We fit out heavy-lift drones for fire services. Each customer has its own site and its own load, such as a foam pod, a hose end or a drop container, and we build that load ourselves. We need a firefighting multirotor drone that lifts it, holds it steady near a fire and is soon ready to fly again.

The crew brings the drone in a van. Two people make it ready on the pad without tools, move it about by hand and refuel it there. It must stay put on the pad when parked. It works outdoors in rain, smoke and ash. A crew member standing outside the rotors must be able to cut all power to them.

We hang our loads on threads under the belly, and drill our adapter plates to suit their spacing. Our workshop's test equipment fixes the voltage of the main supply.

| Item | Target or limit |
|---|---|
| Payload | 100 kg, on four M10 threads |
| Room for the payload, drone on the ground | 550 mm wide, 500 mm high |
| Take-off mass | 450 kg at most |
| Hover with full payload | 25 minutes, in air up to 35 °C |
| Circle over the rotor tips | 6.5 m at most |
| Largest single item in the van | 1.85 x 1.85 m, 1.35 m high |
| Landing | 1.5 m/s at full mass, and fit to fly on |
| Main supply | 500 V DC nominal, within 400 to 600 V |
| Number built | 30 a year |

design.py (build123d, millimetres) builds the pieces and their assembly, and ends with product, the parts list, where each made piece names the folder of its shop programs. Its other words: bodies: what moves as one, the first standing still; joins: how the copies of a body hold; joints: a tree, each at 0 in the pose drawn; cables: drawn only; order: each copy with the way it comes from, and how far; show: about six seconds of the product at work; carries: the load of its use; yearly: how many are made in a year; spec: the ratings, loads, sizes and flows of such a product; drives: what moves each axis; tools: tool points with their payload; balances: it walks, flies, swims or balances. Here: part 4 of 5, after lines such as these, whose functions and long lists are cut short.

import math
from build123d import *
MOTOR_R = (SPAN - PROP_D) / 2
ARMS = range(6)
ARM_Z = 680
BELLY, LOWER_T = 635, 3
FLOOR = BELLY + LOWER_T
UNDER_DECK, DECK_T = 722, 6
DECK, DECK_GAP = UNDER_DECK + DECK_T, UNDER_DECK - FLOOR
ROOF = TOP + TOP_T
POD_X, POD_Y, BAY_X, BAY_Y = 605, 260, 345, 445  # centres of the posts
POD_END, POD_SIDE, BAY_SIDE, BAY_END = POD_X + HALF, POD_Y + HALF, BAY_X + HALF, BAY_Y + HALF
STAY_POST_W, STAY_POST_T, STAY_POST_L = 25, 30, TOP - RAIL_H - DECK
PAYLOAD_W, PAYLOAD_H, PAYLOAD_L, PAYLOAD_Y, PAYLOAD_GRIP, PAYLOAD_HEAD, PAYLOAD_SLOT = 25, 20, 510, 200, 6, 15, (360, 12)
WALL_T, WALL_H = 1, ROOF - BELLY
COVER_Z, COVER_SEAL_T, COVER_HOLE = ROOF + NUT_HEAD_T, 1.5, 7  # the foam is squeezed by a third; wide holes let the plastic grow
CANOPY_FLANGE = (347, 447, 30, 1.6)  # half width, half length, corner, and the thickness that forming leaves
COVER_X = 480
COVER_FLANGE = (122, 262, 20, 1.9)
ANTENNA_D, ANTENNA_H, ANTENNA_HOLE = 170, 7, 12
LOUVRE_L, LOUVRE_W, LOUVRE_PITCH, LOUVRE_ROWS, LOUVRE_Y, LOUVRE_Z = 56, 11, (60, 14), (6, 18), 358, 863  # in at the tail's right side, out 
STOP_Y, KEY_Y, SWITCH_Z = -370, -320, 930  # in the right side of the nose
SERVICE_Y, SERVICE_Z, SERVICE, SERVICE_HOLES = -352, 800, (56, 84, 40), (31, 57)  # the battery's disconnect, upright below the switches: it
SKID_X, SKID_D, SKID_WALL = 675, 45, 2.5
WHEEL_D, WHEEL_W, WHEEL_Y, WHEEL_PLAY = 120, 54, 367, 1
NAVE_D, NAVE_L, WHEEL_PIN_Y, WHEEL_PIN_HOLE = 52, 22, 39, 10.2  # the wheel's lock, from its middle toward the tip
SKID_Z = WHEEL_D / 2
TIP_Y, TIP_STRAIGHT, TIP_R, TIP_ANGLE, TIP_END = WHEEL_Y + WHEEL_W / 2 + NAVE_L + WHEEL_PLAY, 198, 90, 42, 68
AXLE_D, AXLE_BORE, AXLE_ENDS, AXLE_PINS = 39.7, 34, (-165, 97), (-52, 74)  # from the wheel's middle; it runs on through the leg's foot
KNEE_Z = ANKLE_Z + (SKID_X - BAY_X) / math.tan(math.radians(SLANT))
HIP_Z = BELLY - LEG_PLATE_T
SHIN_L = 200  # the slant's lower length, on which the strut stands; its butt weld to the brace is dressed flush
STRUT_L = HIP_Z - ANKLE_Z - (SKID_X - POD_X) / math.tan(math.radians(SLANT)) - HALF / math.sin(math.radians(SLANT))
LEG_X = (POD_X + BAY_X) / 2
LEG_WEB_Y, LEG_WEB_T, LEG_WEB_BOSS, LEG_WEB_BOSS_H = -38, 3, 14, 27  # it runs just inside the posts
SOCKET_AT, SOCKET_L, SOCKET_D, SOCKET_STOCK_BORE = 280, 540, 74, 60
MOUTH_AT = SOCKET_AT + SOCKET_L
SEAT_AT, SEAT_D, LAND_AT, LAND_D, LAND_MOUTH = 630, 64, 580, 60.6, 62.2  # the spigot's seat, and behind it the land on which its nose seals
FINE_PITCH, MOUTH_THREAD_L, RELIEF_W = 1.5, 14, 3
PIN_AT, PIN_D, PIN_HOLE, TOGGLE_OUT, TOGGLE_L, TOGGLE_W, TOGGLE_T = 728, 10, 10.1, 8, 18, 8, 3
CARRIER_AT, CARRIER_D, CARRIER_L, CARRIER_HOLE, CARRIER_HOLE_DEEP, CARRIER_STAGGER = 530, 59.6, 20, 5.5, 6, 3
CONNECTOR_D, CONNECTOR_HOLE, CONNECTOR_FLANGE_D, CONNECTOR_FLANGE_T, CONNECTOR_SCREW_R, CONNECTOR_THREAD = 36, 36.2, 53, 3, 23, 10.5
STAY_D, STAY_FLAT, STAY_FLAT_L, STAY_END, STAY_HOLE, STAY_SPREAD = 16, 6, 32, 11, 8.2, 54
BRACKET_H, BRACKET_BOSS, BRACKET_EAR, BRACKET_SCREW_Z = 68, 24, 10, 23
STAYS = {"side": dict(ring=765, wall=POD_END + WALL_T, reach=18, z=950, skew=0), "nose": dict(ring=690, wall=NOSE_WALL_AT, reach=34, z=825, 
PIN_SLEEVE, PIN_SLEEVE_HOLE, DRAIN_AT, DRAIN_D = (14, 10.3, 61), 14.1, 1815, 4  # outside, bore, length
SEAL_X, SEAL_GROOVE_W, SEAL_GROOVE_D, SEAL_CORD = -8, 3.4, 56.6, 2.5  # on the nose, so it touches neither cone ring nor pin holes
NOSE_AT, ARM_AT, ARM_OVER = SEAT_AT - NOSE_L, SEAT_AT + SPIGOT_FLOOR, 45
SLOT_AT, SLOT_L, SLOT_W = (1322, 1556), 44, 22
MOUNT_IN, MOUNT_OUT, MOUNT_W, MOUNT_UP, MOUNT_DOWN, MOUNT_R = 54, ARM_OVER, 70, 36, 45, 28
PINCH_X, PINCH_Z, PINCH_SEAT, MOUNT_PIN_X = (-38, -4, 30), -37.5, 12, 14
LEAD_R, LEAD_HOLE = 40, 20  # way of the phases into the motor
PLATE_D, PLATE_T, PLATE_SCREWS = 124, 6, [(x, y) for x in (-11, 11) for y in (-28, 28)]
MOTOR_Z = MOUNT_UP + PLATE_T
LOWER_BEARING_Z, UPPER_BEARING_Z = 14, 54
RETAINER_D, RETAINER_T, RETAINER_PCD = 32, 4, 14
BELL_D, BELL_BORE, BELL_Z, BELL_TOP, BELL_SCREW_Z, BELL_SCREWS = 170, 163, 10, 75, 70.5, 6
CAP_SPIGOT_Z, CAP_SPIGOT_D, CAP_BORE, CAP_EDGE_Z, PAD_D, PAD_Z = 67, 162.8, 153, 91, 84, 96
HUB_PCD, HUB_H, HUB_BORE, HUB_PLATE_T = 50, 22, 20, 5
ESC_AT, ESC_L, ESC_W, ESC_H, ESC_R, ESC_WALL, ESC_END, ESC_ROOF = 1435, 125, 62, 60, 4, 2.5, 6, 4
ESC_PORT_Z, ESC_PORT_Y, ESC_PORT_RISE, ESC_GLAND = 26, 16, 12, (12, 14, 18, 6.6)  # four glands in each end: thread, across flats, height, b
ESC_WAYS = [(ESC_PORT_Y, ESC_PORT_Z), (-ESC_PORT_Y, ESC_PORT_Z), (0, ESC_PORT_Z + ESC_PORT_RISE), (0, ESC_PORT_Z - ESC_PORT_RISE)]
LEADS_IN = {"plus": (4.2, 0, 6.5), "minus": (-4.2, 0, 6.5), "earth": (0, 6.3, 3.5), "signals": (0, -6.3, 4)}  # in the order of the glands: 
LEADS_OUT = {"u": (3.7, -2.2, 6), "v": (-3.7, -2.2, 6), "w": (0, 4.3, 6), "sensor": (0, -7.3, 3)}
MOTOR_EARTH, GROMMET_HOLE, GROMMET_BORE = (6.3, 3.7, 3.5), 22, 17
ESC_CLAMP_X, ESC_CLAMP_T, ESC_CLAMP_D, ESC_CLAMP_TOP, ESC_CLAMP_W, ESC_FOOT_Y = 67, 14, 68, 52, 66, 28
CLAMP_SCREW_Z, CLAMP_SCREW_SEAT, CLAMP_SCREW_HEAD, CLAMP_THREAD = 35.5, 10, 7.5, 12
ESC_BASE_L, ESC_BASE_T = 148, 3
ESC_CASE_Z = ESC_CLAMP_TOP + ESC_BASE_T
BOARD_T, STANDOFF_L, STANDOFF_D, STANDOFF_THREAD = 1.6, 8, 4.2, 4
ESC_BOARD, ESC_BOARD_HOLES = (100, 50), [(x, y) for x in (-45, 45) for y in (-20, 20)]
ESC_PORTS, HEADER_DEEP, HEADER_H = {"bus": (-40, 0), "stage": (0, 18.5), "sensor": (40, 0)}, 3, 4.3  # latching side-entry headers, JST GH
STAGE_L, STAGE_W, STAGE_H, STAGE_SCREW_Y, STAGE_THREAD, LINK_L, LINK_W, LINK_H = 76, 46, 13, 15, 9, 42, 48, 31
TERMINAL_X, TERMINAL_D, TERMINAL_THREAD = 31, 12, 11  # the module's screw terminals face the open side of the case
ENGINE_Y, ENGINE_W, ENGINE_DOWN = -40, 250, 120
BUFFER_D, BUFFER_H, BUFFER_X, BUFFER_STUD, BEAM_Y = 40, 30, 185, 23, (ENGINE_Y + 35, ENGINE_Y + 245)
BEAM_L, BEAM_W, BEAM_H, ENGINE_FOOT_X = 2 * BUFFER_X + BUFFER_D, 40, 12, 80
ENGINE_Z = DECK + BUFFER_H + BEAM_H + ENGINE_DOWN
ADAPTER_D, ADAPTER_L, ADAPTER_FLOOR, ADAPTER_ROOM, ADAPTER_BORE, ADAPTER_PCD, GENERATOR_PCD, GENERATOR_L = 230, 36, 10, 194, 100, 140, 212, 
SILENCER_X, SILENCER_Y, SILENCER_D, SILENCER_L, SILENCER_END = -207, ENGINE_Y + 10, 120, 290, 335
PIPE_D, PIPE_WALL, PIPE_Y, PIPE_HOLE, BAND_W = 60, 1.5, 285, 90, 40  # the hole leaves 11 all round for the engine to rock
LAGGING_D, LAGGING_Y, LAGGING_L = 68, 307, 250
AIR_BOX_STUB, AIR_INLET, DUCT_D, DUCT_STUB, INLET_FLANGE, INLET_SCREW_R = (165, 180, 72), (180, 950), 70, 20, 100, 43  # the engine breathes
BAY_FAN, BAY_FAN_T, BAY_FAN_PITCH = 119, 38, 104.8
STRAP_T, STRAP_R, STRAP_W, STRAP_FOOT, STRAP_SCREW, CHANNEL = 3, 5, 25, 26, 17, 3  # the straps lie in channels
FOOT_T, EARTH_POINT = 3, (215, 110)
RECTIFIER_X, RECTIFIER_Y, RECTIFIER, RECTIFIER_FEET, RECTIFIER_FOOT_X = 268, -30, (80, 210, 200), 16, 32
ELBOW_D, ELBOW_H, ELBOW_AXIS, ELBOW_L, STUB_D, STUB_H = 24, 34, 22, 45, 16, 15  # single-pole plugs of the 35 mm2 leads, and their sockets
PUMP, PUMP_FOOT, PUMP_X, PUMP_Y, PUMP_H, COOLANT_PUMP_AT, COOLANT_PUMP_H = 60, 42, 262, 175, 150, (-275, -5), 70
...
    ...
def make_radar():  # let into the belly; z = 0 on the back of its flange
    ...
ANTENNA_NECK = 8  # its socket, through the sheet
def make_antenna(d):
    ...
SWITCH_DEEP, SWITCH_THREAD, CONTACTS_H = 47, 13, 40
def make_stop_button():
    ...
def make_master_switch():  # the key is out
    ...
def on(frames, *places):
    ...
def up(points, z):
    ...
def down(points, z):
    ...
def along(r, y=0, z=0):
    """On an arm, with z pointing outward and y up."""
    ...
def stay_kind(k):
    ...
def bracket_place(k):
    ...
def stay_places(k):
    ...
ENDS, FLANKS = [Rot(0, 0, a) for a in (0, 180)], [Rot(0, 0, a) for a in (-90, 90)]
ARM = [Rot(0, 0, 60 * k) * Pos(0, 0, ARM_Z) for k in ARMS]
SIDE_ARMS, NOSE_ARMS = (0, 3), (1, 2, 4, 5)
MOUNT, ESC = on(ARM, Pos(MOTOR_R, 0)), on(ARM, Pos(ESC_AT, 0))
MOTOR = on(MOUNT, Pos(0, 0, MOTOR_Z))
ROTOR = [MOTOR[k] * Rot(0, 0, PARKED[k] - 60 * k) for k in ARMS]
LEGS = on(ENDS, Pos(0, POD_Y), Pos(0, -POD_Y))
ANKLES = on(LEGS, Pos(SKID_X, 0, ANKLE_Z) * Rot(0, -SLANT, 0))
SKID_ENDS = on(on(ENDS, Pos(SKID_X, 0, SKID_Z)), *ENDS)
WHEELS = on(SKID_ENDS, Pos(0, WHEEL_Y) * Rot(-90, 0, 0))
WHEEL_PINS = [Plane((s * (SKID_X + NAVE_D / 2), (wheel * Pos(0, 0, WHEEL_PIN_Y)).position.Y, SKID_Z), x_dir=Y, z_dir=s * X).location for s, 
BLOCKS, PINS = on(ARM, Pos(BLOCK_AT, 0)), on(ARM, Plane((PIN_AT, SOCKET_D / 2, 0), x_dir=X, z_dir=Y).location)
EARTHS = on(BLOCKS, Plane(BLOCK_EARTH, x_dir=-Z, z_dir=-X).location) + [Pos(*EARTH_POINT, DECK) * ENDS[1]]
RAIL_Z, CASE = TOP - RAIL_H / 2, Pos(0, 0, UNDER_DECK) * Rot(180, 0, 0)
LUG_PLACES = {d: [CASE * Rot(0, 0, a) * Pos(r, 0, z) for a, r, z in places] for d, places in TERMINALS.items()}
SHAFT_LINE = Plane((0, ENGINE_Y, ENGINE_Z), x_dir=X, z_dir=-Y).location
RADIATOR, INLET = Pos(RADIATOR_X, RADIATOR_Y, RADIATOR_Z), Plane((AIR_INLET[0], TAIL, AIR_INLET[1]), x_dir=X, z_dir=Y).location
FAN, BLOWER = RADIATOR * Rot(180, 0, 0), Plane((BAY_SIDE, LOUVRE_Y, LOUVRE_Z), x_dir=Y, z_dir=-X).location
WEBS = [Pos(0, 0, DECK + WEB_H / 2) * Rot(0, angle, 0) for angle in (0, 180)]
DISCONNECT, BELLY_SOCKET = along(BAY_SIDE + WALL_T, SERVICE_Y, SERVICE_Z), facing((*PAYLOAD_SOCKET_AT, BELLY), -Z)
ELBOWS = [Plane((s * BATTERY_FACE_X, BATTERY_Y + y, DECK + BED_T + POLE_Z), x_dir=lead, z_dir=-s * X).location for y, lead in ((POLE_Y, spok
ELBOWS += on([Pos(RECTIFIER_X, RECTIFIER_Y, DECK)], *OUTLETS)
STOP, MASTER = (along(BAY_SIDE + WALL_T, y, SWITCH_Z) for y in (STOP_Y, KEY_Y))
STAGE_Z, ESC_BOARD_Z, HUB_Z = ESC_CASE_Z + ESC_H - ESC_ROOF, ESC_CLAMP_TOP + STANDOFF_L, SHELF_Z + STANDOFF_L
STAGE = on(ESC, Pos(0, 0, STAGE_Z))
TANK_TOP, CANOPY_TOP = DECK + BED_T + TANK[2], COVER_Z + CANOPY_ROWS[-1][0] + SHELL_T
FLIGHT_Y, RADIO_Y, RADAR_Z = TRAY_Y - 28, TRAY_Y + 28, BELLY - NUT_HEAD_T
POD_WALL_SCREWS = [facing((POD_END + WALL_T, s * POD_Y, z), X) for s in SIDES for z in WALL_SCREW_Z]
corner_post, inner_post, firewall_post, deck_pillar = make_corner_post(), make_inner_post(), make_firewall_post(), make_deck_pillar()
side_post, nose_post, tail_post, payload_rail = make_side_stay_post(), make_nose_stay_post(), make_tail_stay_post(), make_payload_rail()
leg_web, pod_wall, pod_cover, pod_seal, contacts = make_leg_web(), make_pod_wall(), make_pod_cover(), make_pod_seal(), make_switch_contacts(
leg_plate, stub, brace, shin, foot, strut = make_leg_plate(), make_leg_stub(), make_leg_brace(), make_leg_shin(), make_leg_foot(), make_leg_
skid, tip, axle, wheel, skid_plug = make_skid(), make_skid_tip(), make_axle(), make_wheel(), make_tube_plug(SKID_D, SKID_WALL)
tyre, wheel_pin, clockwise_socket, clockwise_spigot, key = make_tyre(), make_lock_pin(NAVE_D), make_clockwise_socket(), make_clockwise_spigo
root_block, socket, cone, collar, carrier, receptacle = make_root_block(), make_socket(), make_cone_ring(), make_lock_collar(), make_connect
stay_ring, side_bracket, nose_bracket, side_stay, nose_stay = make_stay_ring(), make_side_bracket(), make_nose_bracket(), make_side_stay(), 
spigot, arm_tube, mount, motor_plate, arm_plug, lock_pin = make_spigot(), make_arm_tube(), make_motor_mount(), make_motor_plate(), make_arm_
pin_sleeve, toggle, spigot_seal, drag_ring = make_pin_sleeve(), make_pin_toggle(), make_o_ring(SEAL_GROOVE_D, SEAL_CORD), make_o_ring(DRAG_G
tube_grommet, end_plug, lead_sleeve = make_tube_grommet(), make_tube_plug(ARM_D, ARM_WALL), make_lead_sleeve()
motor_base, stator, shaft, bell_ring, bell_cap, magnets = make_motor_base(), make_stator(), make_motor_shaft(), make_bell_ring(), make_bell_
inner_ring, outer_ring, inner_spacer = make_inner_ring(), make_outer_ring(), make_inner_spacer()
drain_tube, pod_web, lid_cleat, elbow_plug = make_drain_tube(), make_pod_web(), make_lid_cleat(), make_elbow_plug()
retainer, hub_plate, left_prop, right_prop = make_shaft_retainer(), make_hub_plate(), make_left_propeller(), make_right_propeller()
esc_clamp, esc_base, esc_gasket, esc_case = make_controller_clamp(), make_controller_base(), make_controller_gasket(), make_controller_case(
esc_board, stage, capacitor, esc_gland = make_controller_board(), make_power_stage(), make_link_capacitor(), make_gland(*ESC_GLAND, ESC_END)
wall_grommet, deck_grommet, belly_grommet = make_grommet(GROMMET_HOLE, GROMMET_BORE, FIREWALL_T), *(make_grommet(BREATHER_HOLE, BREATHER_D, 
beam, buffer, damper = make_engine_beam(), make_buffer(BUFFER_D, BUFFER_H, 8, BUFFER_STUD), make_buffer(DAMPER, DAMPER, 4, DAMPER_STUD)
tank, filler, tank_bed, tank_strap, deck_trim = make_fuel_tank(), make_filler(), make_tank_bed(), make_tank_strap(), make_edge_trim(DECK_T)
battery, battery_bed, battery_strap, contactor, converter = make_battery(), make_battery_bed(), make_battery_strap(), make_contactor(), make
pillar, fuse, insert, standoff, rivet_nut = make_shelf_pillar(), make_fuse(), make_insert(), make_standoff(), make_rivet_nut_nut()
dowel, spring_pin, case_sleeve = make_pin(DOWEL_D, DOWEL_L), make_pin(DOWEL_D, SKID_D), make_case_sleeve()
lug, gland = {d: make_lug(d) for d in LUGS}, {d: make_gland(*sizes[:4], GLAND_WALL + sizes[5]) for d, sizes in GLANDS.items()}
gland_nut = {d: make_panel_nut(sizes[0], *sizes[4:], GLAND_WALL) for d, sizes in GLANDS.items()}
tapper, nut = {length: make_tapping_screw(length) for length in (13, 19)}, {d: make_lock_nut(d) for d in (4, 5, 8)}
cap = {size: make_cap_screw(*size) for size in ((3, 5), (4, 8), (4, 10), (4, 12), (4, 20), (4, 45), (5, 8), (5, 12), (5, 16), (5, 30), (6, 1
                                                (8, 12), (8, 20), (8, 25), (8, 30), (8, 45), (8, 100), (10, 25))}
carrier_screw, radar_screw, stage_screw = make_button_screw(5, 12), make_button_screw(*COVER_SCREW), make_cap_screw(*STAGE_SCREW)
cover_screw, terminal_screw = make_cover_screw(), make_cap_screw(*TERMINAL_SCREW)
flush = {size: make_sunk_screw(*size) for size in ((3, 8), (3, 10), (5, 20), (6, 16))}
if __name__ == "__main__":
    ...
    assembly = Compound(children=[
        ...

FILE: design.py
        *[p * rivet_nut for p in up(CANOPY_SCREWS + COVER_SCREWS, ROOF) + down(RADAR_SCREWS, BELLY)],  # Rivet nut
        *[p * deck_pillar for p in up(PILLAR_BOLTS, FLOOR)],  # Deck pillar
        *[p * leg_web for p in on(ENDS, *[Pos(LEG_X, s * (POD_Y + LEG_WEB_Y), FLOOR + DECK_GAP / 2) * Rot(90, 0, 0) for s in SIDES])],  # Leg web
        *[Pos(s * PAYLOAD_X, 0, BELLY) * payload_rail for s in SIDES],  # Payload rail
        *[p * cap[8, 20] for p in up(BLOCK_SCREWS + LEG_BOLTS + INNER_WEB_BOLTS, DECK) + down(PLAIN_BOLTS + INNER_WEB_BOLTS, BELLY)],  # Deck bolt
        *[p * cap[8, 25] for p in down(LEG_BOLTS, HIP_Z) + down(PAYLOAD_BOLTS, BELLY - PAYLOAD_GRIP)],  # Belly bolt

        Pos(0, 0, BELLY) * ENDS[1] * make_nose_wall(),  # Nose wall-1
        Pos(0, 0, BELLY) * make_tail_wall(),  # Tail wall-1
        *[p * pod_wall for p in on(ENDS, along(POD_END, 0, BELLY))],  # Pod wall
        *[p * tapper[13] for p in on(ENDS, *[facing(at, way) for at, way in WALL_SCREWS], *POD_WALL_SCREWS)],  # Wall screw
        Pos(0, 0, ROOF) * make_canopy_seal(),  # Canopy seal-1
        *[p * pod_seal for p in on(ENDS, Pos(COVER_X, 0, ROOF))],  # Pod seal
        Pos(0, 0, COVER_Z) * make_canopy(),  # Canopy-1
        *[p * pod_cover for p in on(ENDS, Pos(COVER_X, 0, COVER_Z))],  # Pod cover
        *[p * cover_screw for p in up(CANOPY_SCREWS, COVER_Z + CANOPY_FLANGE[3]) + up(COVER_SCREWS, COVER_Z + COVER_FLANGE[3])],  # Cover screw
        Pos(0, 0, CANOPY_TOP) * make_antenna(ANTENNA_D),  # Satellite antenna-1
        facing((0, AERIAL_Y, BELLY), -Z) * make_antenna(AERIAL_D),  # Radio aerial-1
        Pos(0, RADAR_Y, RADAR_Z) * make_radar(),  # Radar altimeter-1
        *[p * radar_screw for p in down(RADAR_SCREWS, RADAR_Z - FOOT_T)],  # Radar screw
        BELLY_SOCKET * make_panel_socket(PAYLOAD_SOCKET_THREAD, PAYLOAD_SOCKET_BACK, 14),  # Payload socket-1
        BELLY_SOCKET * make_panel_nut(PAYLOAD_SOCKET_THREAD, PAYLOAD_SOCKET_THREAD + 3, PANEL_NUT_T, LOWER_T),  # Payload socket nut-1
        DISCONNECT * make_service_plug(),  # Service plug-1
        *[p * cap[5, 12] for p in on([DISCONNECT], *up(SERVICE_SCREWS, FOOT_T))],  # Service screw
        *[p * nut[5] for p in on([DISCONNECT], *down(SERVICE_SCREWS, -WALL_T))],  # Service nut
        STOP * make_stop_button(),  # Stop button-1
        STOP * contacts,  # Stop contacts-1
        MASTER * make_master_switch(),  # Master switch-1
        MASTER * contacts,  # Master contacts-1

        *[LEGS[k] * Pos(LEG_X, 0, (HIP_Z, BELLY)[k % 2]) * Rot(180 * k, 0, 0) * leg_plate for k in range(4)],  # Leg plate
        *[p * stub for p in on(LEGS, Pos(BAY_X, 0, KNEE_Z))],  # Leg stub
        *[p * brace for p in on(ANKLES, Pos(0, 0, SHIN_L))],  # Leg brace
        *[p * shin for p in ANKLES],  # Leg shin
        *[p * strut for p in on(LEGS, Pos(POD_X, 0, HIP_Z - STRUT_L))],  # Leg strut
        *[p * foot for p in on(LEGS, Pos(SKID_X, 0, SKID_Z))],  # Leg foot
        *[p * skid for p in on(ENDS, Pos(SKID_X, 0, SKID_Z))],  # Skid
        *[p * tip for p in on(SKID_ENDS, Pos(0, TIP_Y))],  # Skid tip
        *[p * skid_plug for p in on(SKID_ENDS, facing(Y * TIP_Y + TIP_BEND_END + TIP_WAY * TIP_END, TIP_WAY))],  # Skid plug
        *[p * axle for p in WHEELS],  # Axle
        *[p * wheel for p in WHEELS],  # Wheel
        *[p * tyre for p in WHEELS],  # Tyre
        *[p * spring_pin for p in on(SKID_ENDS, *[along(-SKID_D / 2, WHEEL_Y + y) for y in AXLE_PINS])],  # Spring pin
        *[p * wheel_pin for p in WHEEL_PINS],  # Wheel pin
        *[p * toggle for p in on(WHEEL_PINS, Pos(0, 0, -NAVE_D - TOGGLE_OUT))],  # Wheel toggle

        *[p * root_block for p in BLOCKS],  # Root block
        *[p * dowel for p in on(BLOCKS, facing(BLOCK_DOWEL, -Z))],  # Block pin
        *[p * lug[5] for p in EARTHS],  # Earth lug
        *[p * cap[5, 8] for p in on(EARTHS, Pos(0, 0, LUGS[5][1]))],  # Earth screw
        *[p * socket for p in on(ARM[0::2], Pos(SOCKET_AT, 0))],  # Socket
        *[p * clockwise_socket for p in on(ARM[1::2], Pos(SOCKET_AT, 0))],  # Clockwise socket
        *[ARM[k] * Pos(SOCKET_AT, 0) * facing(at, -way) * key for k in ARMS for at, way in key_holes(k % 2)],  # Socket key
        *[p * carrier for p in on(ARM, Pos(CARRIER_AT, 0))],  # Connector carrier
        *[p * receptacle for p in on(ARM, along(CARRIER_AT + CARRIER_L))],  # Receptacle
        *[p * cap[4, 12] for p in on(ARM, *[facing(at, X) for at in connector_screws(CARRIER_AT + CARRIER_L + CONNECTOR_FLANGE_T)])],  # Receptacle screw
        *[p * carrier_screw for p in on(ARM, *[facing(X * SOCKET_AT + Vector(at), Y * at[1]) for at in SOCKET_HOLES["carrier"]])],  # Carrier screw
        *[p * cone for p in on(ARM, Pos(MOUTH_AT, 0))],  # Cone ring
        *[p * collar for p in on(ARM, Pos(MOUTH_AT, 0))],  # Lock collar
        *[p * drag_ring for p in on(ARM, along(SOCKET_AT + sum(DRAG_GROOVE) / 2))],  # Collar ring
        *[p * lock_pin for p in PINS],  # Lock pin
        *[p * toggle for p in on(PINS, Pos(0, 0, -SOCKET_D - TOGGLE_OUT))],  # Pin toggle
        *[ARM[k] * along(STAYS[stay_kind(k)]["ring"]) * stay_ring for k in ARMS],  # Stay ring
        *[bracket_place(k) * side_bracket for k in SIDE_ARMS],  # Side bracket
        *[bracket_place(k) * nose_bracket for k in NOSE_ARMS],  # Nose bracket
        *[bracket_place(k) * facing((BRACKET_EAR, 0, s * BRACKET_SCREW_Z), X) * cap[8, 30] for k in ARMS for s in SIDES],  # Bracket screw
        *[p * side_stay for k in SIDE_ARMS for p in stay_places(k)],  # Side stay
        *[p * nose_stay for k in NOSE_ARMS for p in stay_places(k)],  # Nose stay
        *[ARM[k] * facing(eye + Y * (s * (STAY_SPREAD / 2 + STAY_FLAT)), s * Y) * cap[8, 20] for k in ARMS for s in SIDES for eye in stay_ends(stay_kind(k))],  # Stay screw

        *[p * spigot for p in on(ARM[0::2], Pos(SEAT_AT, 0))],  # Spigot
        *[p * clockwise_spigot for p in on(ARM[1::2], Pos(SEAT_AT, 0))],  # Clockwise spigot
        *[p * spigot_seal for p in on(ARM, along(SEAT_AT + SEAL_X + SEAL_GROOVE_W / 2))],  # Spigot seal
        *[p * arm_plug for p in on(ARM, along(NOSE_AT))],  # Arm plug
        *[p * cap[4, 12] for p in on(ARM, *[facing(at, -X) for at in connector_screws(NOSE_AT - CONNECTOR_FLANGE_T)])],  # Plug screw
        *[p * pin_sleeve for p in on(ARM, facing((PIN_AT, -PIN_SLEEVE[2] / 2, 0), Y))],  # Pin sleeve
        *[p * arm_tube for p in on(ARM, Pos(ARM_AT, 0))],  # Arm tube
        *[p * tube_grommet for p in on(ARM, *[Pos(r, 0) for r in SLOT_AT])],  # Tube grommet
        *[p * end_plug for p in on(MOUNT, along(ARM_OVER))],  # End plug
        *[p * mount for p in MOUNT],  # Motor mount
        *[p * dowel for p in on(MOUNT, facing((MOUNT_PIN_X, MOUNT_W / 2, 0), -Y))],  # Mount pin
        *[p * cap[5, 30] for p in on(MOUNT, *[facing((x, -PINCH_SEAT, PINCH_Z), -Y) for x in PINCH_X])],  # Pinch screw
        *[p * motor_plate for p in on(MOUNT, Pos(0, 0, MOUNT_UP))],  # Motor plate
        *[p * flush[6, 16] for p in on(MOUNT, *up(PLATE_SCREWS, MOTOR_Z))],  # Plate screw
        *[p * lead_sleeve for p in on(MOUNT, Pos(-LEAD_R, 0, LEAD_SLEEVE_Z))],  # Lead sleeve
        *[p * cap[8, 20] for p in on(MOUNT, *down(BASE_SCREWS, MOUNT_UP))],  # Motor screw

        *[p * motor_base for p in MOTOR],  # Motor base
        *[p * stator for p in MOTOR],  # Stator
        *[p * outer_ring for p in on(MOTOR, Pos(0, 0, LOWER_BEARING_Z))],  # Lift bearing outer
        *[p * inner_ring for p in on(MOTOR, Pos(0, 0, LOWER_BEARING_Z))],  # Lift bearing inner
        *[p * outer_ring for p in on(MOTOR, Pos(0, 0, UPPER_BEARING_Z))],  # Top bearing outer
        *[p * inner_ring for p in on(MOTOR, Pos(0, 0, UPPER_BEARING_Z))],  # Top bearing inner
        *[p * inner_spacer for p in on(MOTOR, Pos(0, 0, SHOULDER_Z))],  # Inner spacer
        *[p * shaft for p in ROTOR],  # Motor shaft
        *[p * retainer for p in on(ROTOR, Pos(0, 0, LOWER_BEARING_Z - RETAINER_T))],  # Shaft retainer
        *[p * cap[5, 16] for p in on(ROTOR, *down(RETAINER_SCREWS, LOWER_BEARING_Z - RETAINER_T))],  # Retainer screw
        *[p * bell_cap for p in ROTOR],  # Bell cap
        *[p * flush[5, 20] for p in on(ROTOR, *up(CAP_SCREWS, PAD_Z))],  # Bell cap screw
        *[p * bell_ring for p in ROTOR],  # Bell ring
        *[p * magnets for p in ROTOR],  # Magnet ring
        *[p * flush[3, 8] for p in on(ROTOR, *[facing(way * BELL_D / 2 + Z * BELL_SCREW_Z, way) for way in BELL_SCREW_WAYS])],  # Bell ring screw
        *[p * left_prop for p in on(ROTOR[0::2], Pos(0, 0, PAD_Z))],  # Left propeller
        *[p * right_prop for p in on(ROTOR[1::2], Pos(0, 0, PAD_Z))],  # Right propeller
        *[p * hub_plate for p in on(ROTOR, Pos(0, 0, PAD_Z + HUB_H))],  # Hub plate
        *[p * cap[8, 45] for p in on(ROTOR, *up(HUB_BOLTS, PAD_Z + HUB_H + HUB_PLATE_T))],  # Hub bolt

        *[p * esc_clamp for p in on(ESC, *[along(s * ESC_CLAMP_X) for s in SIDES])],  # Controller clamp
        *[p * cap[4, 20] for p in on(ESC, *[facing((s * ESC_CLAMP_X, CLAMP_SCREW_SEAT, CLAMP_SCREW_Z), Y) for s in SIDES])],  # Clamp screw
        *[p * esc_base for p in on(ESC, Pos(0, 0, ESC_CLAMP_TOP))],  # Controller base
        *[p * cap[4, 10] for p in on(ESC, *up(ESC_FEET, ESC_CLAMP_TOP + ESC_BASE_T))],  # Controller foot screw
        *[p * standoff for p in on(ESC, *up(ESC_BOARD_HOLES, ESC_CLAMP_TOP)) + up(HUB_POSTS, SHELF_Z)],  # Standoff
        *[p * esc_board for p in on(ESC, Pos(0, 0, ESC_BOARD_Z))],  # Controller board
        *[p * cap[3, 5] for p in on(ESC, *up(ESC_BOARD_HOLES, ESC_BOARD_Z + BOARD_T)) + up(HUB_POSTS, HUB_Z + HUB_BOARD_T)],  # Board screw
        *[p * esc_gasket for p in on(ESC, Pos(0, 0, ESC_CASE_Z))],  # Controller gasket
        *[p * esc_case for p in on(ESC, Pos(0, 0, ESC_CASE_Z))],  # Controller case
        *[p * flush[3, 10] for p in on(ESC, *down(ESC_SCREWS, ESC_CLAMP_TOP))],  # Controller case screw
        *[p * stage for p in STAGE],  # Power stage
        *[p * capacitor for p in on(ESC, Pos(0, 0, STAGE_Z - STAGE_H) * Rot(180, 0, 0))],  # Link capacitor
        *[p * stage_screw for p in on(ESC, *up(STAGE_SCREWS, ESC_CASE_Z + ESC_H))],  # Stage screw
        *[p * esc_gland for p in on(on(ESC, Pos(0, 0, ESC_CASE_Z)), *GLAND_SEATS)],  # Controller gland
        *[p * lug[6] for p in on(STAGE, *STAGE_TERMINALS[6])],  # Stage lug
        *[p * terminal_screw for p in on(on(STAGE, *STAGE_TERMINALS[6]), Pos(0, 0, LUGS[6][1]))],  # Stage terminal screw
        *[p * lug[5] for p in on(STAGE, *STAGE_TERMINALS[5])],  # Stage earth lug
        *[p * cap[5, 8] for p in on(on(STAGE, *STAGE_TERMINALS[5]), Pos(0, 0, LUGS[5][1]))],  # Stage earth screw

        CASE * make_distribution_case(),  # Distribution case-1
        *[p * case_sleeve for p in on([CASE], *up(CASE_SCREWS, 0))],  # Case sleeve
        *[p * cap[6, 10] for p in on([CASE], *up(CASE_SCREWS, CASE_FLOOR))],  # Case screw
        *[p * insert for p in on([CASE], *up(ring_of(FUSE_OUT, FUSE_ANGLES), PLUS_TOP))],  # Fuse insert
        CASE * Pos(0, 0, PLUS_Z) * make_plus_bar(),  # Plus bar-1
        CASE * Pos(0, 0, MINUS_Z) * make_minus_bar(),  # Minus bar-1
        *[p * tapper[19] for p in on([CASE], *up(PLUS_SCREWS, PLUS_TOP), *up(MINUS_SCREWS, MINUS_TOP))],  # Bar screw
        *[CASE * Rot(0, 0, a) * Pos(0, 0, PLUS_TOP) * fuse for a in FUSE_ANGLES],  # Branch fuse
        *[p * lug[6] for p in LUG_PLACES[6]],  # Branch lug
        *[p * lug[8] for p in LUG_PLACES[8]],  # Feed lug
        *[p * terminal_screw for p in on(LUG_PLACES[6], Pos(0, 0, LUGS[6][1])) + on([CASE], *up(PLUS_TAPS[6], PLUS_TOP + FUSE_TAG_T))],  # Terminal screw
        *[p * cap[8, 12] for p in on(LUG_PLACES[8], Pos(0, 0, LUGS[8][1]))],  # Feed screw
        *[CASE * p * gland[6] for p in GLAND_PLACES[6]],  # Branch gland
        *[CASE * p * gland[8] for p in GLAND_PLACES[8]],  # Feed gland
        *[CASE * p * gland_nut[6] for p in GLAND_PLACES[6]],  # Branch gland nut
        *[CASE * p * gland_nut[8] for p in GLAND_PLACES[8]],  # Feed gland nut
        CASE * Pos(0, 0, CASE_H) * make_lid_seal(),  # Lid seal-1
        CASE * Pos(0, 0, LID_Z) * make_distribution_lid(),  # Distribution lid-1
        *[p * tapper[13] for p in on([CASE], *up(LID_SCREWS, LID_Z + LID_T))],  # Lid screw
        *[p * deck_trim for p in up(CABLE_WAYS, DECK)],  # Deck trim
        *[p * deck_grommet for p in up(BREATHERS, DECK)],  # Deck grommet
        *[p * belly_grommet for p in down(BREATHERS, BELLY)],  # Belly grommet

        *[p * buffer for p in up(BUFFERS, DECK)],  # Engine mount
        *[Pos(0, y, DECK + BUFFER_H) * beam for y in BEAM_Y],  # Engine beam
        *[p * nut[8] for p in down(BUFFERS, UNDER_DECK) + up(BUFFERS, DECK + BUFFER_H + BEAM_H)],  # Mount nut
        Pos(0, ENGINE_Y, ENGINE_Z) * make_engine(),  # Engine-1
        *[p * cap[10, 25] for p in down([(x, y + ENGINE_Y) for x, y, z in ENGINE_FEET], DECK + BUFFER_H)],  # Engine bolt
        SHAFT_LINE * make_generator_adapter(),  # Generator adapter-1
        *[p * cap[8, 25] for p in on([SHAFT_LINE], *up(ADAPTER_SCREWS, ADAPTER_FLOOR))],  # Adapter screw
        SHAFT_LINE * Pos(0, 0, ADAPTER_L) * make_generator(),  # Generator-1
        *[p * cap[8, 100] for p in on([SHAFT_LINE], *up(GENERATOR_SCREWS, ADAPTER_L + GENERATOR_L))],  # Generator bolt
        Pos(0, 0, ENGINE_Z) * make_silencer(),  # Silencer-1
        *[facing((MANIFOLD_X - MANIFOLD_T, y, ENGINE_Z + z), -X) * cap[8, 20] for y, z in MANIFOLD_SCREWS],  # Manifold screw
        Pos(SILENCER_X, PIPE_Y, ENGINE_Z) * make_tail_pipe(),  # Tail pipe-1
        facing((SILENCER_X, LAGGING_Y, ENGINE_Z), Y) * make_lagging(),  # Pipe lagging-1
        Plane((SILENCER_X, PIPE_Y, ENGINE_Z), x_dir=-X, z_dir=Y).location * make_band_clamp(),  # Band clamp-1
        RADIATOR * make_radiator(),  # Radiator-1
        *[facing((x, BAY_END - STAY_POST_T, z), -Y) * cap[8, 45] for x, z in RADIATOR_BOLTS],  # Radiator screw
        RADIATOR * Pos(0, 0, RADIATOR_T) * make_cooler(),  # Cooler-1
        *[p * cap[5, 30] for p in on([RADIATOR], *up(PACK_SCREWS, RADIATOR_T + COOLER_T))],  # Cooler screw
        FAN * make_fan(),  # Fan-1
        *[p * cap[5, 16] for p in on([FAN], *up(PACK_SCREWS, SHROUD_FLANGE))],  # Fan screw
        facing((FAN_LEAD[0], TAIL, FAN_LEAD[1]), Y) * make_grommet(BREATHER_HOLE, BREATHER_D, WALL_T),  # Tail grommet-1
        INLET * make_air_inlet(),  # Air inlet-1
        *[p * cap[4, 10] for p in on([INLET], *up(INLET_SCREWS, FOOT_T))],  # Inlet screw
        *[p * nut[4] for p in on([INLET], *down(INLET_SCREWS, -WALL_T))],  # Inlet nut
        BLOWER * make_bay_fan(),  # Bay fan-1
        *[p * cap[4, 45] for p in on([BLOWER], *down(BAY_FAN_SCREWS, -WALL_T))],  # Bay fan screw
        *[p * nut[4] for p in on([BLOWER], *up(BAY_FAN_SCREWS, BAY_FAN_T))],  # Bay fan nut
        Pos(RECTIFIER_X, RECTIFIER_Y, DECK) * make_rectifier(),  # Rectifier-1
        Pos(PUMP_X, PUMP_Y, DECK) * make_pump(PUMP_H),  # Fuel pump-1
        Pos(*COOLANT_PUMP_AT, DECK) * make_pump(COOLANT_PUMP_H),  # Coolant pump-1
        Pos(0, 0, DECK) * make_firewall(),  # Firewall-1
        Pos(0, FIREWALL_Y + FIREWALL_T, DECK) * make_firewall_cleat(),  # Firewall cleat-1
        *[facing(at, way) * tapper[13] for at, way in FIREWALL_SCREWS],  # Firewall screw
        *[facing(at, way) * wall_grommet for at, way in FIREWALL_PORTS],  # Firewall grommet
        *[p * pod_web for p in WEBS],  # Pod web
        *[p * tapper[13] for p in on(WEBS, *WEB_SCREWS)],  # Web screw
        *[p * lid_cleat for p in on(FLANKS, Pos(0, LID_CLEAT_X, ROOF) * Rot(180, 0, 0))],  # Lid cleat
        *[facing(at + way * CLEAT_T, way) * tapper[13] for at, way in LID_CLEAT_SCREWS],  # Cleat screw
        Pos(0, 0, ROOF) * make_engine_lid(),  # Engine lid-1
        *[p * tapper[13] for p in up(ENGINE_LID_SCREWS, ROOF + ENGINE_LID_T)],  # Engine lid screw
        *[p * cap[6, 10] for p in up(TANK_SCREWS + BATTERY_SCREWS, DECK + STRAP_T) + up(CLEAT_SCREWS, DECK + CLEAT_T) + up(UNIT_SCREWS, DECK + FOOT_T)],  # Deck screw
        *[p * tank_bed for p in on(ENDS, Pos(TANK_X, 0, DECK))],  # Tank bed
        *[p * tank for p in on(ENDS, Pos(TANK_X, 0, TANK_TOP - TANK[2] / 2))],  # Fuel tank
        *[p * filler for p in on(ENDS, Pos(TANK_X, 0, TANK_TOP))],  # Filler
        *[p * Rot(0, 0, 90) * tank_strap for p in up(TANK_STRAPS, DECK)],  # Tank strap

        Pos(BATTERY_X, BATTERY_Y, DECK) * battery_bed,  # Battery bed-1
        Pos(-BATTERY_X, BATTERY_Y, DECK + BED_FREE) * Rot(0, 180, 0) * battery_bed,  # Battery bed-2
        *[Pos(s * BATTERY_X, BATTERY_Y, DECK + BED_T) * end * battery for s, end in zip(SIDES, ENDS)],  # Battery
        *[p * Rot(0, 0, 90) * battery_strap for p in up(BATTERY_STRAPS, DECK)],  # Battery strap
        *[p * elbow_plug for p in ELBOWS],  # Elbow plug
        *[Pos(s * CONTACTOR_X, CONTACTOR_Y, DECK) * contactor for s in SIDES],  # Contactor
        Pos(0, PRECHARGE_Y, DECK) * make_precharge_unit(),  # Precharge unit-1
        *[p * pillar for p in up(PILLARS, DECK)],  # Shelf pillar
        *[p * cap[6, 16] for p in down(PILLARS, UNDER_DECK) + up(PILLARS, SHELF_TOP)],  # Pillar screw
        Pos(0, 0, SHELF_Z) * make_shelf(),  # Shelf-1
        Pos(0, RISER_Y, SHELF_TOP) * make_edge_trim(SHELF_T),  # Shelf trim-1
        *[p * cap[4, 8] for p in up(SHELF_TAPS, SHELF_TOP + FOOT_T)],  # Shelf screw
        *[Pos(s * CONVERTER_X, SHELF_Y, SHELF_TOP) * converter for s in SIDES],  # Converter
        Pos(0, RECEIVER_Y, SHELF_TOP) * make_stop_receiver(),  # Stop receiver-1
        Pos(HUB_X, SHELF_Y, HUB_Z) * make_hub_board(),  # Hub board-1
        Pos(*ECU_AT, SHELF_TOP) * make_engine_controller(),  # Engine controller-1
        Pos(*BACKUP_AT, SHELF_TOP) * make_backup_battery(),  # Backup battery-1
        *[p * damper for p in up(DAMPER_TAPS, SHELF_TOP)],  # Tray damper
        Pos(0, TRAY_Y, TRAY_TOP - TRAY_T) * make_avionics_tray(),  # Avionics tray-1
        *[p * nut[4] for p in up(DAMPER_TAPS, TRAY_TOP)],  # Tray nut
        Pos(0, FLIGHT_Y, TRAY_TOP) * make_flight_controller(),  # Flight controller-1
        Pos(0, RADIO_Y, TRAY_TOP) * make_radio(),  # Radio-1
    ])


#
# 500 V bus, free of the frame; 153 A to the arms in hover, 510 A for seconds: engine > generator > three phases > rectifier, with its fuse and contactor > plus and minus bars.
#   All on it is rated for 400 to 600 V; the rectifier holds it under 550 V, 4.17 V a cell, and lowers it when a battery monitor asks.
#   Battery 1 + > contactor 1 > plus bar; battery 2 - > contactor 2 > minus bar; the service plug links the two modules. Its 250 A fuse guards the 300 A contactors
#   and the feeds of 35 mm2 silicone, 180 C, and passes 510 A for 10 s.
#   The precharge unit bridges the contactors, bleeds the bus, watches the insulation and feeds both converters through 5 A fuses.
#   Each arm, 26 A in hover and 85 A peak: plus bar > 100 A branch fuse > 10 mm2 > receptacle > arm plug > gland > lug on the power stage, with its link capacitor > lug > gland > stator.
#   The rectifier's fused 20 A output, which the engine controller switches, feeds the fan, 9 A.
# Earth: root block > receptacle > arm plug > power stage, which is screwed to its case, and by a wire of its own the stator; deck > engine, which carries the generator.
#   Rectifier and precharge unit are screwed to bare threads in the deck; the cables of converters and fan have an earth core from them.
# Two 24 V rails, which nothing joins but diodes. Each passes its own contact of the master switch and has its own fused suppressor; with the key out nothing is fed, and the contactors drop.
#   Rail 1, 8 A: converter 1 > engine circuit. Rail 2, 5 A: converter 2 and the backup battery, each behind its ideal diode > battery circuit,
#   and by their own fuses radar, battery monitors, precharge unit, stop receiver and the payload socket (3 A, CAN, trigger).
#   Each rail has a fuse and a latching plug to the flight controller > satellite antenna and radio > aerial. Each plug carries CAN, three throttle pulses and a "disarmed" line.
# Stop: two circuits, each with its own fuse and its own contacts in the stop button and in the stop receiver, which the crew work from outside the rotors by a transmitter of its own.
#   Battery circuit, 7.5 A > precharge relay, and each contactor coil by its own fuse and latch, which a reset of the processor leaves closed.
#   Engine circuit, 10 A > engine controller > engine, the rectifier's contactor, and by its own fuses the coolant pump, the fuel pump with both level senders, and the bay fan.
#   Either circuit feeds each controller, by a diode and the controller's own fuse; so one fault leaves the rotors a source, and a stop takes both sources and the gate supply away.
#   Arm cable (24 V, ground, throttle, CAN pair, interlock) > controller board > ribbon > power stage; stator sensor > controller board.
#   Each arm has its own throttle pulse from the flight controller; the CAN star, at 250 kbit/s, carries telemetry, and the throttle only if a pulse fails.
# Release: an arm's open interlock, the fault line of the battery monitors or of the insulation monitor, or the processor, drops both latches and the precharge relay,
#   and has the engine controller open the rectifier's contactor; but only while the flight controller holds "disarmed" high. In flight they give a warning to land.
# Fuel: tanks, whose pick-ups shut when they are dry > header tank and pump > engine. Each tank breathes, and each pod drains, through tubes that end below the belly.
# Coolant: engine > radiator and back, at 95 C; cooler > coolant pump > generator > rectifier and back, at 55 C.
#   The fan draws 2.5 m3/s of outside air down through both; on a 35 C day the radiator then sheds 80 to 90 kW, where a loaded hover gives it 65 to 80, and the cooler 7.
# Air: tail wall > duct > engine. The bay fan blows 0.07 m3/s into the engine bay, which leaves by the left louvres and down through the decks.
# Every lead and hose of the power unit has a bend to follow its rubber mounts.
# The hoses' worm clamps and the cables' ties are left out

RED, BLACK, ORANGE, GREY, GREEN, BLUE = "red rubber", "black rubber", "orange rubber", "grey rubber", "green rubber", "blue rubber"
GLAND_END, SPLAY_Z = ESC_L / 2 + ESC_GLAND[2], 42

def cable(d, finish, corners, body="frame", place=Location()):
    """Runs straight between the corners, and round each at a little over three diameters."""
    points = [(place * Pos(*corner)).position for corner in corners]
    ways = [(b - a).normalized() for a, b in zip(points, points[1:])]
    through = [(points[0], ways[0])]
    for corner, before, after in zip(points[1:], ways, ways[1:]):
        reach = max(3.2 * d * math.tan(math.radians(before.get_angle(after)) / 2), d)
        through += [(corner - before * reach, before), (corner + after * reach, after)]
    through.append((points[-1], ways[-1]))
    return {"d": d, "finish": finish, "through": [[body, [round(v, 1) for v in at], [round(v, 3) for v in way]] for at, way in through]}


def hose_aft(d, finish, start, end):
    """A shallow S between two stubs that both lie along y."""
    return {"d": d, "finish": finish, "through": [["frame", list(at), list(Y)] for at in (start, end)]}


def level(corners, z):
    return [(x, y, z) for x, y in corners]


def hub_port(name):
    return HUB_X + HUB_PORTS[name][0], SHELF_Y + HUB_PORTS[name][1]


def from_hub(name, high, *corners, d=4):
    return cable(d, GREY, [(*hub_port(name), HUB_Z + HUB_BOARD_T), (*hub_port(name), high), *corners])


def down_the_riser(name, lane, *corners):
    x, high = 5.5 * lane, 1037 + 3.5 * lane
    return from_hub(name, high, (x, RISER_Y, high), (x, RISER_Y, corners[0][2]), *corners)


def located(place, *corners):
    return [(place * Pos(*corner)).position for corner in corners]


def from_lug(d, n):
    """From the n-th lug of that size, straight out through its gland."""
    mouth = lug_mouth(d)
    return located(LUG_PLACES[d][n], mouth, (GLAND_R + 7 * d - TERMINALS[d][n][1], 0, mouth.Z))


def arm_cables(k):
    arm, place = f"arm {k + 1}", ARM[k]
    runs = [cable(6.5, finish, from_lug(6, n) + located(place, (262, y, -5), (RECEPTACLE_BACK, y, -5))) for finish, n, y in ((RED, k, 5), (BLACK, k + len(ARMS), -5))]
    runs.append(cable(3.5, GREEN, located(EARTHS[k], lug_mouth(5), lug_mouth(5) + X * 16) + located(place, (250, 40, -30), (250, 11, -11), (RECEPTACLE_BACK, 11, -11))))
    turn = (60 * k - 270 + 180) % 360 - 180  # the short way round the distribution case
    way, steps = math.copysign(1, turn), round(abs(turn) / 30)
    round_case = [(*polar(236 - 5 * steps, 270 + way * 30 * n), 708) for n in range(1, steps)]
    to_socket = [(*polar(r, 60 * k), z) for r, z in ((240, 704), (280, ARM_Z + 8), (RECEPTACLE_BACK, ARM_Z + 8))]
    runs.append(down_the_riser(f"arm {k + 1}", way * (7.5 - (steps + 1) / 2), *round_case, *to_socket))

    # Past the pin's sleeve, along the tube and up through a gland: height at the arm plug and in the tube, place in the slot, and where the lead ends
    lugs, wall = {d: TERMINAL_X + lug_mouth(d).X for d in STAGE_TERMINALS}, ESC_L / 2 - ESC_END
    for (y, z, d), (across, high), (start, low, rise, end) in zip(LEADS_IN.values(), ESC_WAYS, ((-5, -13, 2, lugs[6]), (-5, -13, 2, lugs[6]), (12, 12, -7, lugs[5]), (-13, -20, 11, wall))):
        dip, x, port = [(675, y, start), (710, y, low)] if low != start else [], SLOT_AT[0] + rise, ESC_CASE_Z + high
        runs.append(cable(d, BLACK, [(PLUG_BACK, y, start), *dip, (x, y, low), *[(x, y, SPLAY_Z)] * bool(across), (x, across, port), (ESC_AT - end, across, port)], arm, place))

    def into_motor(y, z):
        return [(MOTOR_R - LEAD_R - 0.85 * z, 0.85 * y, high) for high in (z - 10, MOTOR_Z + LEAD_Z)]

    for (y, z, d), (across, high), (reach, end) in zip(LEADS_OUT.values(), ESC_WAYS, ((21, lugs[6]), (21, lugs[6]), (24, lugs[6]), (15, wall))):  # back into the tube, and closer together up into the motor
        out = [(ESC_AT + x, across, ESC_CASE_Z + high) for x in (end, GLAND_END + reach)]
        runs.append(cable(d, BLACK, [*out, *[(SLOT_AT[1] - 6, y, SPLAY_Z)] * bool(across), (SLOT_AT[1] + 16 + z, y, z - 10), *into_motor(y, z)], arm, place))
    y, z, d = MOTOR_EARTH
    runs.append(cable(d, GREEN, [(PLUG_BACK, 2 * y, 10), (710, 2 * y, 14), (SLOT_AT[1] + 60, 2 * y, 0), (SLOT_AT[1] + 120, y, z - 10), *into_motor(y, z)], arm, place))
    return runs + [cable(d, finish, corners, arm, ESC[k]) for d, finish, corners in controller_tails()]


def controller_tails():
    """Inside a controller. The lugs stay in the case; the three leads to the board have slack to be plugged with the case lifted."""
    port, wall, mouth, gap = ESC_CASE_Z + ESC_PORT_Z - ESC_PORT_RISE, ESC_L / 2 - ESC_END, ESC_BOARD_Z + BOARD_T + HEADER_H / 2, ESC_W / 2 - ESC_WALL - 1.5
    loop = [(wall, 0, port), (47, 0, port), (47, -gap, 75), (10, -gap, 75), (10, -gap, 67), (38, -gap, 67), (51, -12, mouth), (51, 0, mouth), (ESC_PORTS["sensor"][0] + HEADER_DEEP, 0, mouth)]
    tails = [(1.2, GREY, [(s * x, y, z) for x, y, z in loop]) for s in SIDES]
    stage = STAGE_Z - STAGE_H / 2
    return [*tails, (1.2, GREY, [(0, ESC_PORTS["stage"][1] + HEADER_DEEP, mouth), (0, gap, mouth), (40, gap, 70), (40, gap, 98), (0, gap, stage), (0, STAGE_W / 2, stage)])]


GENERATOR_Y, RECTIFIER_SIDE, RECTIFIER_TOP = ENGINE_Y - ADAPTER_L - GENERATOR_L / 2, RECTIFIER_X - RECTIFIER[0] / 2, DECK + RECTIFIER_FEET + RECTIFIER[2]
PUMP_TOP, LANE_X = DECK + PUMP_H, 216  # the lane lies between engine mounts and rectifier


def from_elbow(n, reach):
    return located(ELBOWS[n], (ELBOW_L, 0, ELBOW_AXIS), (ELBOW_L + reach, 0, ELBOW_AXIS))


def power_cables():
    contactor_top, service_x, runs = DECK + CONTACTOR_H, BAY_SIDE + WALL_T - SERVICE[2] / 2, []
    for pole, s in enumerate(SIDES):
        battery, rectifier, module, outlet = from_lug(8, 2 * pole), from_lug(8, 2 * pole + 1), from_elbow(pole, 45), from_elbow(4 + pole, 0)[0]
        high, service_y = (900, 882)[pole], SERVICE_Y - s * 15
        runs += [cable(12, ORANGE, [*module, (module[1].X, module[1].Y, contactor_top)]),
                 cable(12, ORANGE, [*from_elbow(2 + pole, 42), (110 + 60 * s, -430, high), (290, -415, high), (service_x, service_y, high), (service_x, service_y, SERVICE_Z + SERVICE[1] / 2)]),
                 cable(12, ORANGE, [*battery, (s * 16, MAIN_HOLE_Y, battery[0].Z), (s * 16, MAIN_HOLE_Y, contactor_top - 10), (s * 16, CONTACTOR_Y + 25, contactor_top - 10)]),
                 cable(12, ORANGE, [*rectifier, (outlet.X, outlet.Y, rectifier[0].Z), outlet]),
                 cable(4, ORANGE, [(s * 26, PRECHARGE_Y + PRECHARGE[1] / 2, DECK + 20), (s * 26, CONTACTOR_Y - 25, DECK + 20)]),
                 cable(5, ORANGE, [(s * 12, PRECHARGE_Y, DECK + PRECHARGE[2]), (s * 12, PRECHARGE_Y, 915), (s * 12, -419, 945), (s * 12, -419, 978), (s * 225, -419, 978),
                                   (s * 225, SHELF_Y - CONVERTER[1] / 2, 978)])]
    phases = [(GENERATOR_BOX_X, GENERATOR_Y), (179, GENERATOR_Y), (179, 11), (RECTIFIER_SIDE, 11)]
    lead_x, lead_z = FAN_LEAD
    to_fan = [*level([(298, RECTIFIER_Y + RECTIFIER[1] / 2), (298, 110), (306, 160), (306, 250)], 920),
              *level([(lead_x, 420), (lead_x, RADIATOR_Y - math.sqrt((FAN_D / 2 + SHROUD_WALL) ** 2 - (lead_x - RADIATOR_X) ** 2))], lead_z)]
    return [*runs, *[cable(12, ORANGE, level(phases, ENGINE_Z + z)) for z in (-20, 0, 20)], cable(7, ORANGE, to_fan),
            cable(3.5, GREEN, [*located(EARTHS[-1], lug_mouth(5), lug_mouth(5) + X * 35), (165, EARTH_POINT[1], 860), (ENGINE_W / 2, EARTH_POINT[1], 860)])]


def from_tanks(rise, aside):
    """The ways from the right and the left filler to the fuel pump; the left one keeps low, ahead of the engine and clear of the exhaust."""
    right, left = (level([(s * (TANK_X - FILLER_R), 0), (s * 410, 0), (s * 360, s * FUEL_PORT_Y)], PORT_Z + rise) for s in SIDES)
    drop, front = PUMP_X + 12 - aside, PUMP_Y - PUMP / 2
    return ([*right, (drop, FUEL_PORT_Y, PORT_Z + rise), (drop, FUEL_PORT_Y, PUMP_TOP)],
            [*left, (aside - 285, -FUEL_PORT_Y, PORT_Z + rise), *level([(aside - 285, -148), (LANE_X, -148), (LANE_X, 95), (242, 120), (242, front)], 755 + aside)])


def control_cables():
    def from_ecu(d, x, z, *corners):
        """Through the firewall's grommet."""
        return cable(d, GREY, [*level([(FIREWALL_PORT_X + x, y) for y in (ECU_AT[1] + ECU[1] / 2, FIREWALL_Y + 27)], PORT_Z + z), *corners])

    def over(name, high, x, y, z):
        return from_hub(name, high, (x, y, high), (x, y, z))

    def to_switch(name, high, y):
        """Down beside the converter, and under the short rail."""
        return from_hub(name, high, (150, (y + SHELF_Y) / 2, high), (262, y, 1025), (304, y, 1000), *level([(304, y), (338, y)], 964), (338, y, SWITCH_Z + CONTACTS_H / 2))

    box_top, flight_top, radio_top, receiver_top = SHELF_TOP + CONVERTER[2], TRAY_TOP + FLIGHT[2], TRAY_TOP + RADIO[2], SHELF_TOP + RECEIVER[2]
    cool_x, cool_front = COOLANT_PUMP_AT[0] + 15, COOLANT_PUMP_AT[1] - PUMP / 2
    return [
        over("supply 1", 1016, -CONVERTER_X, SHELF_Y + 48, box_top), over("supply 2", 1073, CONVERTER_X - 20, SHELF_Y + 20, box_top),
        over("backup", 1069, *BACKUP_AT, SHELF_TOP + BACKUP[2]), over("engine", 1064, *ECU_AT, SHELF_TOP + ECU[2]),
        over("flight 1", 1008, -22, FLIGHT_Y + 10, flight_top), over("flight 2", 1012, -22, FLIGHT_Y - 14, flight_top),
        over("receiver", 996, -24, RECEIVER_Y - 16, receiver_top), over("remote 1", 1001, -24, RECEIVER_Y, receiver_top), over("remote 2", 1006, -12, RECEIVER_Y + 12, receiver_top),
        to_switch("stop 1", 1078, STOP_Y - 7), to_switch("stop 2", 1083, STOP_Y + 7), to_switch("master 2", 1088, KEY_Y - 7), to_switch("master 1", 1093, KEY_Y + 7),
        cable(4, GREY, [(22, FLIGHT_Y + 10, flight_top), (22, FLIGHT_Y + 10, 1010), (22, RADIO_Y, 1010), (22, RADIO_Y, radio_top)]),
        cable(4, GREY, [(4, FLIGHT_Y, flight_top), (4, FLIGHT_Y, 1102), *level([(-140, -180), (-140, 180), (140, 180), (140, -120), (0, -120), (0, 0)], 1120),
                        (0, 0, CANOPY_TOP - ANTENNA_NECK)]),  # with a loop that lets the canopy be lifted and the lead unplugged
        cable(4, GREY, [(-5.5, RADIO_Y, radio_top), (-5.5, RADIO_Y, 1020), (-5.5, RISER_Y, 1020), (-5.5, RISER_Y, 706), (0, AERIAL_Y, 706), (0, AERIAL_Y, BELLY + ANTENNA_NECK)]),
        *[down_the_riser(f"coil {n}", 3 * s, (s * 12, CONTACTOR_Y + 15, 812), (s * 12, CONTACTOR_Y + 15, DECK + CONTACTOR_H)) for n, s in enumerate(SIDES, 1)],
        down_the_riser("precharge", 0, (0, PRECHARGE_Y, 860), (0, PRECHARGE_Y, DECK + PRECHARGE[2])),
        down_the_riser("radar", 1, (5.5, RADAR_Y, 706), (5.5, RADAR_Y, RADAR_Z + RADAR[2])),
        down_the_riser("payload", 2, (*PAYLOAD_SOCKET_AT, 696), (*PAYLOAD_SOCKET_AT, BELLY + PAYLOAD_SOCKET_BACK)),
        down_the_riser("battery", -2, (-11, -240, 860), (-BATTERY_FACE_X, -240, 860)),
        cable(4, GREY, [(s * BATTERY_FACE_X, BATTERY_Y, 830) for s in SIDES]),
        from_ecu(7, 0, -4, (175, -70, 950), (175, -15, 940), (ENGINE_W / 2, -15, 940)),
        from_ecu(4, 5.3, 1, (245, -100, PORT_Z), (245, -100, RECTIFIER_TOP)),
        from_ecu(4, 0, 5, (LANE_X, -60, 985), (LANE_X, 120, 965), (PUMP_X + 18, PUMP_Y + 20, 965), (PUMP_X + 18, PUMP_Y + 20, PUMP_TOP)),
        from_ecu(4, -5.3, 1, *level([(140, -158), (cool_x, -70), (cool_x, cool_front)], 745)),
        cable(4, GREY, [(PUMP_X + 18, PUMP_Y + PUMP / 2, 800), (PUMP_X + 18, 330, 800), (PUMP_X + 18, LOUVRE_Y, LOUVRE_Z), (BAY_SIDE - BAY_FAN_T, LOUVRE_Y, LOUVRE_Z)]),
        *[cable(4, GREY, corners) for corners in from_tanks(4, 7)],
    ]


def hoses():
    (pump_x, pump_y), nipple, ((back_x, stub_z), (out_x, _)) = COOLANT_PUMP_AT, ENGINE_Z - NIPPLE_DOWN, COLD_STUBS
    cold = [[*level([(out_x, STUB_Y), (out_x, 390)], stub_z), *level([(out_x, 320), (pump_x, 240), (pump_x, pump_y + PUMP / 2)], 780)],
            [*level([(pump_x, pump_y - PUMP / 2), (pump_x, GENERATOR_Y)], 780), *level([(-180, GENERATOR_Y), (-NIPPLE_X, GENERATOR_Y)], nipple)],
            level([(NIPPLE_X, GENERATOR_Y), (170, GENERATOR_Y), (170, -35), (RECTIFIER_SIDE, -35)], nipple),
            [*level([(RECTIFIER_SIDE, 45), (189, 45), (189, 215)], 885), *level([(back_x, 330), (back_x, STUB_Y)], stub_z)]]
    hot = [((x, ENGINE_Y + ENGINE_L + HOSE_STUB, ENGINE_Z + z), (to_x, STUB_Y, to_z)) for (x, z), (to_x, to_z) in zip(ENGINE_STUBS, HOT_STUBS)]
    duct = Vector(AIR_BOX_STUB) + (0, DUCT_STUB, ENGINE_Z), (AIR_INLET[0], TAIL - DUCT_STUB, AIR_INLET[1])
    return [*[cable(8, BLACK, corners) for corners in from_tanks(-3, 0)],
            cable(8, BLACK, [(PUMP_X - 12, PUMP_Y + 18, PUMP_TOP), *level([(PUMP_X - 12, PUMP_Y + 18), (ENGINE_W / 2, PUMP_Y + 18)], 915)]),
            *[cable(BREATHER_D, BLACK, [(s * (TANK_X + FILLER_R), 0, PORT_Z), (s * 545, 0, PORT_Z), (x, y, PORT_Z), (x, y, SPOUT_Z)]) for s, (x, y) in zip(SIDES, BREATHERS)],
            *[hose_aft(HOSE_D, BLUE, *ends) for ends in hot], *[cable(COLD_HOSE_D, BLUE, corners) for corners in cold], hose_aft(DUCT_D, BLACK, *duct)]


# ---------------------------------------------------------------- The product

AL, SHEET_AL, HARD_AL, STAINLESS = "aluminium 6061-T6", "aluminium 5052-H32", "aluminium 7075-T6", "stainless steel 304"
PAINT, ANODISED = "#232326 paint", "#26262b anodised aluminium"


def thread(d, start, way, depth, male=False, pitch=None):
    return {"male": male, "d": d, "pitch": pitch or PITCH[d], "from": list(Vector(start)), "to": list(Vector(start) + way * depth)}


def made(material, finish, *names):
    return {name: {"folder": name.lower().replace(" ", "_"), "material": material, "finish": finish} for name in names}


def standard(size, *names):
    return {name: {"bought": size} for name in names}


def bought(what, grams, material, finish, *threads, **more):
    return {"bought": what, "grams": grams, "material": material, "finish": finish, **({"threads": list(threads)} if threads else {}), **more}


def washer_screw(kind, sizes, washer, grams):
    d, length, washer_d, washer_t = sizes
    return bought(f"{kind} M{d} x {length} with captive {washer} {washer_d} x {washer_t}", grams, "steel", "blackened steel", thread(d, (0, 0, 0), -Z, length - washer_t, True))


def gland_pieces(name, lug, cable_d, grams, nut_grams):
    d, *_, nut_t = GLANDS[lug]
    what = f"nylon gland M{d} x 1.5 with lock nut, for a cable of {cable_d} mm and a {GLAND_WALL} mm wall"
    return {name: bought(what, grams, "PA6", "grey plastic", thread(d, (0, 0, 0), -Z, GLAND_WALL + nut_t, True, FINE_PITCH)),
            f"{name} nut": bought(what, nut_grams, "PA6", "grey plastic", thread(d, Z * -GLAND_WALL, -Z, nut_t, False, FINE_PITCH))}


def panel_socket_piece(what, d, back, grams):
    return bought(f"{what}, with thread M{d} x 1.5 and sealing ring", grams, "PBT-GF30 V0", "black plastic", thread(d, (0, 0, 0), -Z, back, True, FINE_PITCH))


def panel_nut_piece(d, panel, grams):
    return bought(f"lock nut M{d} x 1.5, {PANEL_NUT_T} thick", grams, "brass C360", "nickel", thread(d, Z * -panel, -Z, PANEL_NUT_T, False, FINE_PITCH))


def buffer_mount(kind, d, high, size, stud, rating, grams):
    return bought(f"{kind} buffer {d} x {high}, two studs M{size} x {stud}, {rating}", grams, "steel", BLACK, thread(size, (0, 0, 0), -Z, stud, True), thread(size, Z * high, Z, stud, True))


def switch(what, grams, finish):
    return bought(what, grams, "PA6", finish, thread(22, (0, 0, 0), -Z, SWITCH_THREAD, True, FINE_PITCH))


def switch_contacts(what):
    return bought(f"contact block {what}, 10 A, with fixing ring 22", 32, "PA6", "grey plastic", thread(22, Z * -WALL_T, -Z, SWITCH_THREAD, False, FINE_PITCH))


MOTOR_KIT = "frameless outrunner motor kit 153 x 52, 36 slots, 42 poles, 600 V, 75 N m, 16 kW, class H, SH magnets, with PT1000 sensor"
BEARING = "angular contact ball bearing 7205 B 2RS, 25 x 52 x 15"
# Metric screws without a lock nut are set with medium threadlocker, which also seals the threads that pass through a case; but the Manifold screws are wired in pairs,
# and the Cover screws are kept by the foam's pressure. Deck bolts and Belly bolts are class 10.9. Each bell, and each propeller, is balanced to G2.5 before it is fitted
PIECES = {
    **made(AL, PAINT, "Upper deck", "Top plate", "Corner post", "Inner post", "Firewall post", "Bay rail", "End rail", "Nose rail", "Pod rail", "Short rail",
           "Side stay post", "Nose stay post", "Tail stay post", "Radiator post", "Leg plate", "Leg stub", "Leg brace", "Leg strut", "Leg foot", "Skid", "Skid tip"),
    **made(AL, ANODISED, "Lower deck", "Controller clamp", "Controller base", "Controller case", "Motor base", "Bell cap", "Shelf", "Avionics tray", "Drain tube"),
    **made(AL, "red anodised aluminium", "Deck pillar", "Shelf pillar"),
    **made(AL, "aluminium", "Generator adapter", "Firewall cleat", "Lid cleat"),
    **made(HARD_AL, ANODISED, "Payload rail", "Root block", "Socket", "Clockwise socket", "Lock collar", "Stay ring", "Side bracket", "Nose bracket", "Side stay", "Nose stay",
           "Spigot", "Clockwise spigot", "Arm tube", "Motor mount", "Motor plate", "Engine beam"),
    **made("alloy steel 42CrMo4", "zinc steel", "Axle"),
    **made(HARD_AL, "aluminium", "Hub plate"),
    **made(SHEET_AL, PAINT, "Nose wall", "Tail wall", "Pod wall"),
    **made(SHEET_AL, "aluminium", "Tank strap", "Battery strap"),
    **made(STAINLESS, "stainless steel", "Tail pipe", "Firewall", "Pod web", "Engine lid", "Pin sleeve"),
    **made("alloy steel 42CrMo4", "nickel", "Motor shaft", "Inner spacer", "Shaft retainer"),
    **made("mild steel S235", PAINT, "Bell ring"),
    **made("phosphor bronze", "bronze", "Cone ring"),
    **made(AL, "tin", "Plus bar", "Minus bar"),
    **made("acetal (POM)", "black plastic", "Connector carrier"),
    **made("acetal (POM)", "#4b4b48 plastic", "Wheel"),
    **made("rubber NR", "#4b4b48 rubber", "Tyre"),
    **made("ASA", "#b81f38 plastic", "Canopy"),
    **made("ASA", "#f4562a plastic", "Pod cover"),
    **made("HDPE", "white plastic", "Fuel tank"),
    **made("PA12", "grey plastic", "Distribution case"),
    **made("PC V0", "clear", "Distribution lid"),
    **made("rubber NBR", BLACK, "Controller gasket"),
    **made("foam", BLACK, "Tank bed", "Battery bed", "Canopy seal", "Pod seal", "Lid seal"),  # closed-cell nitrile, self-adhesive
    **made("FR4", "green", "Controller board", "Hub board"),
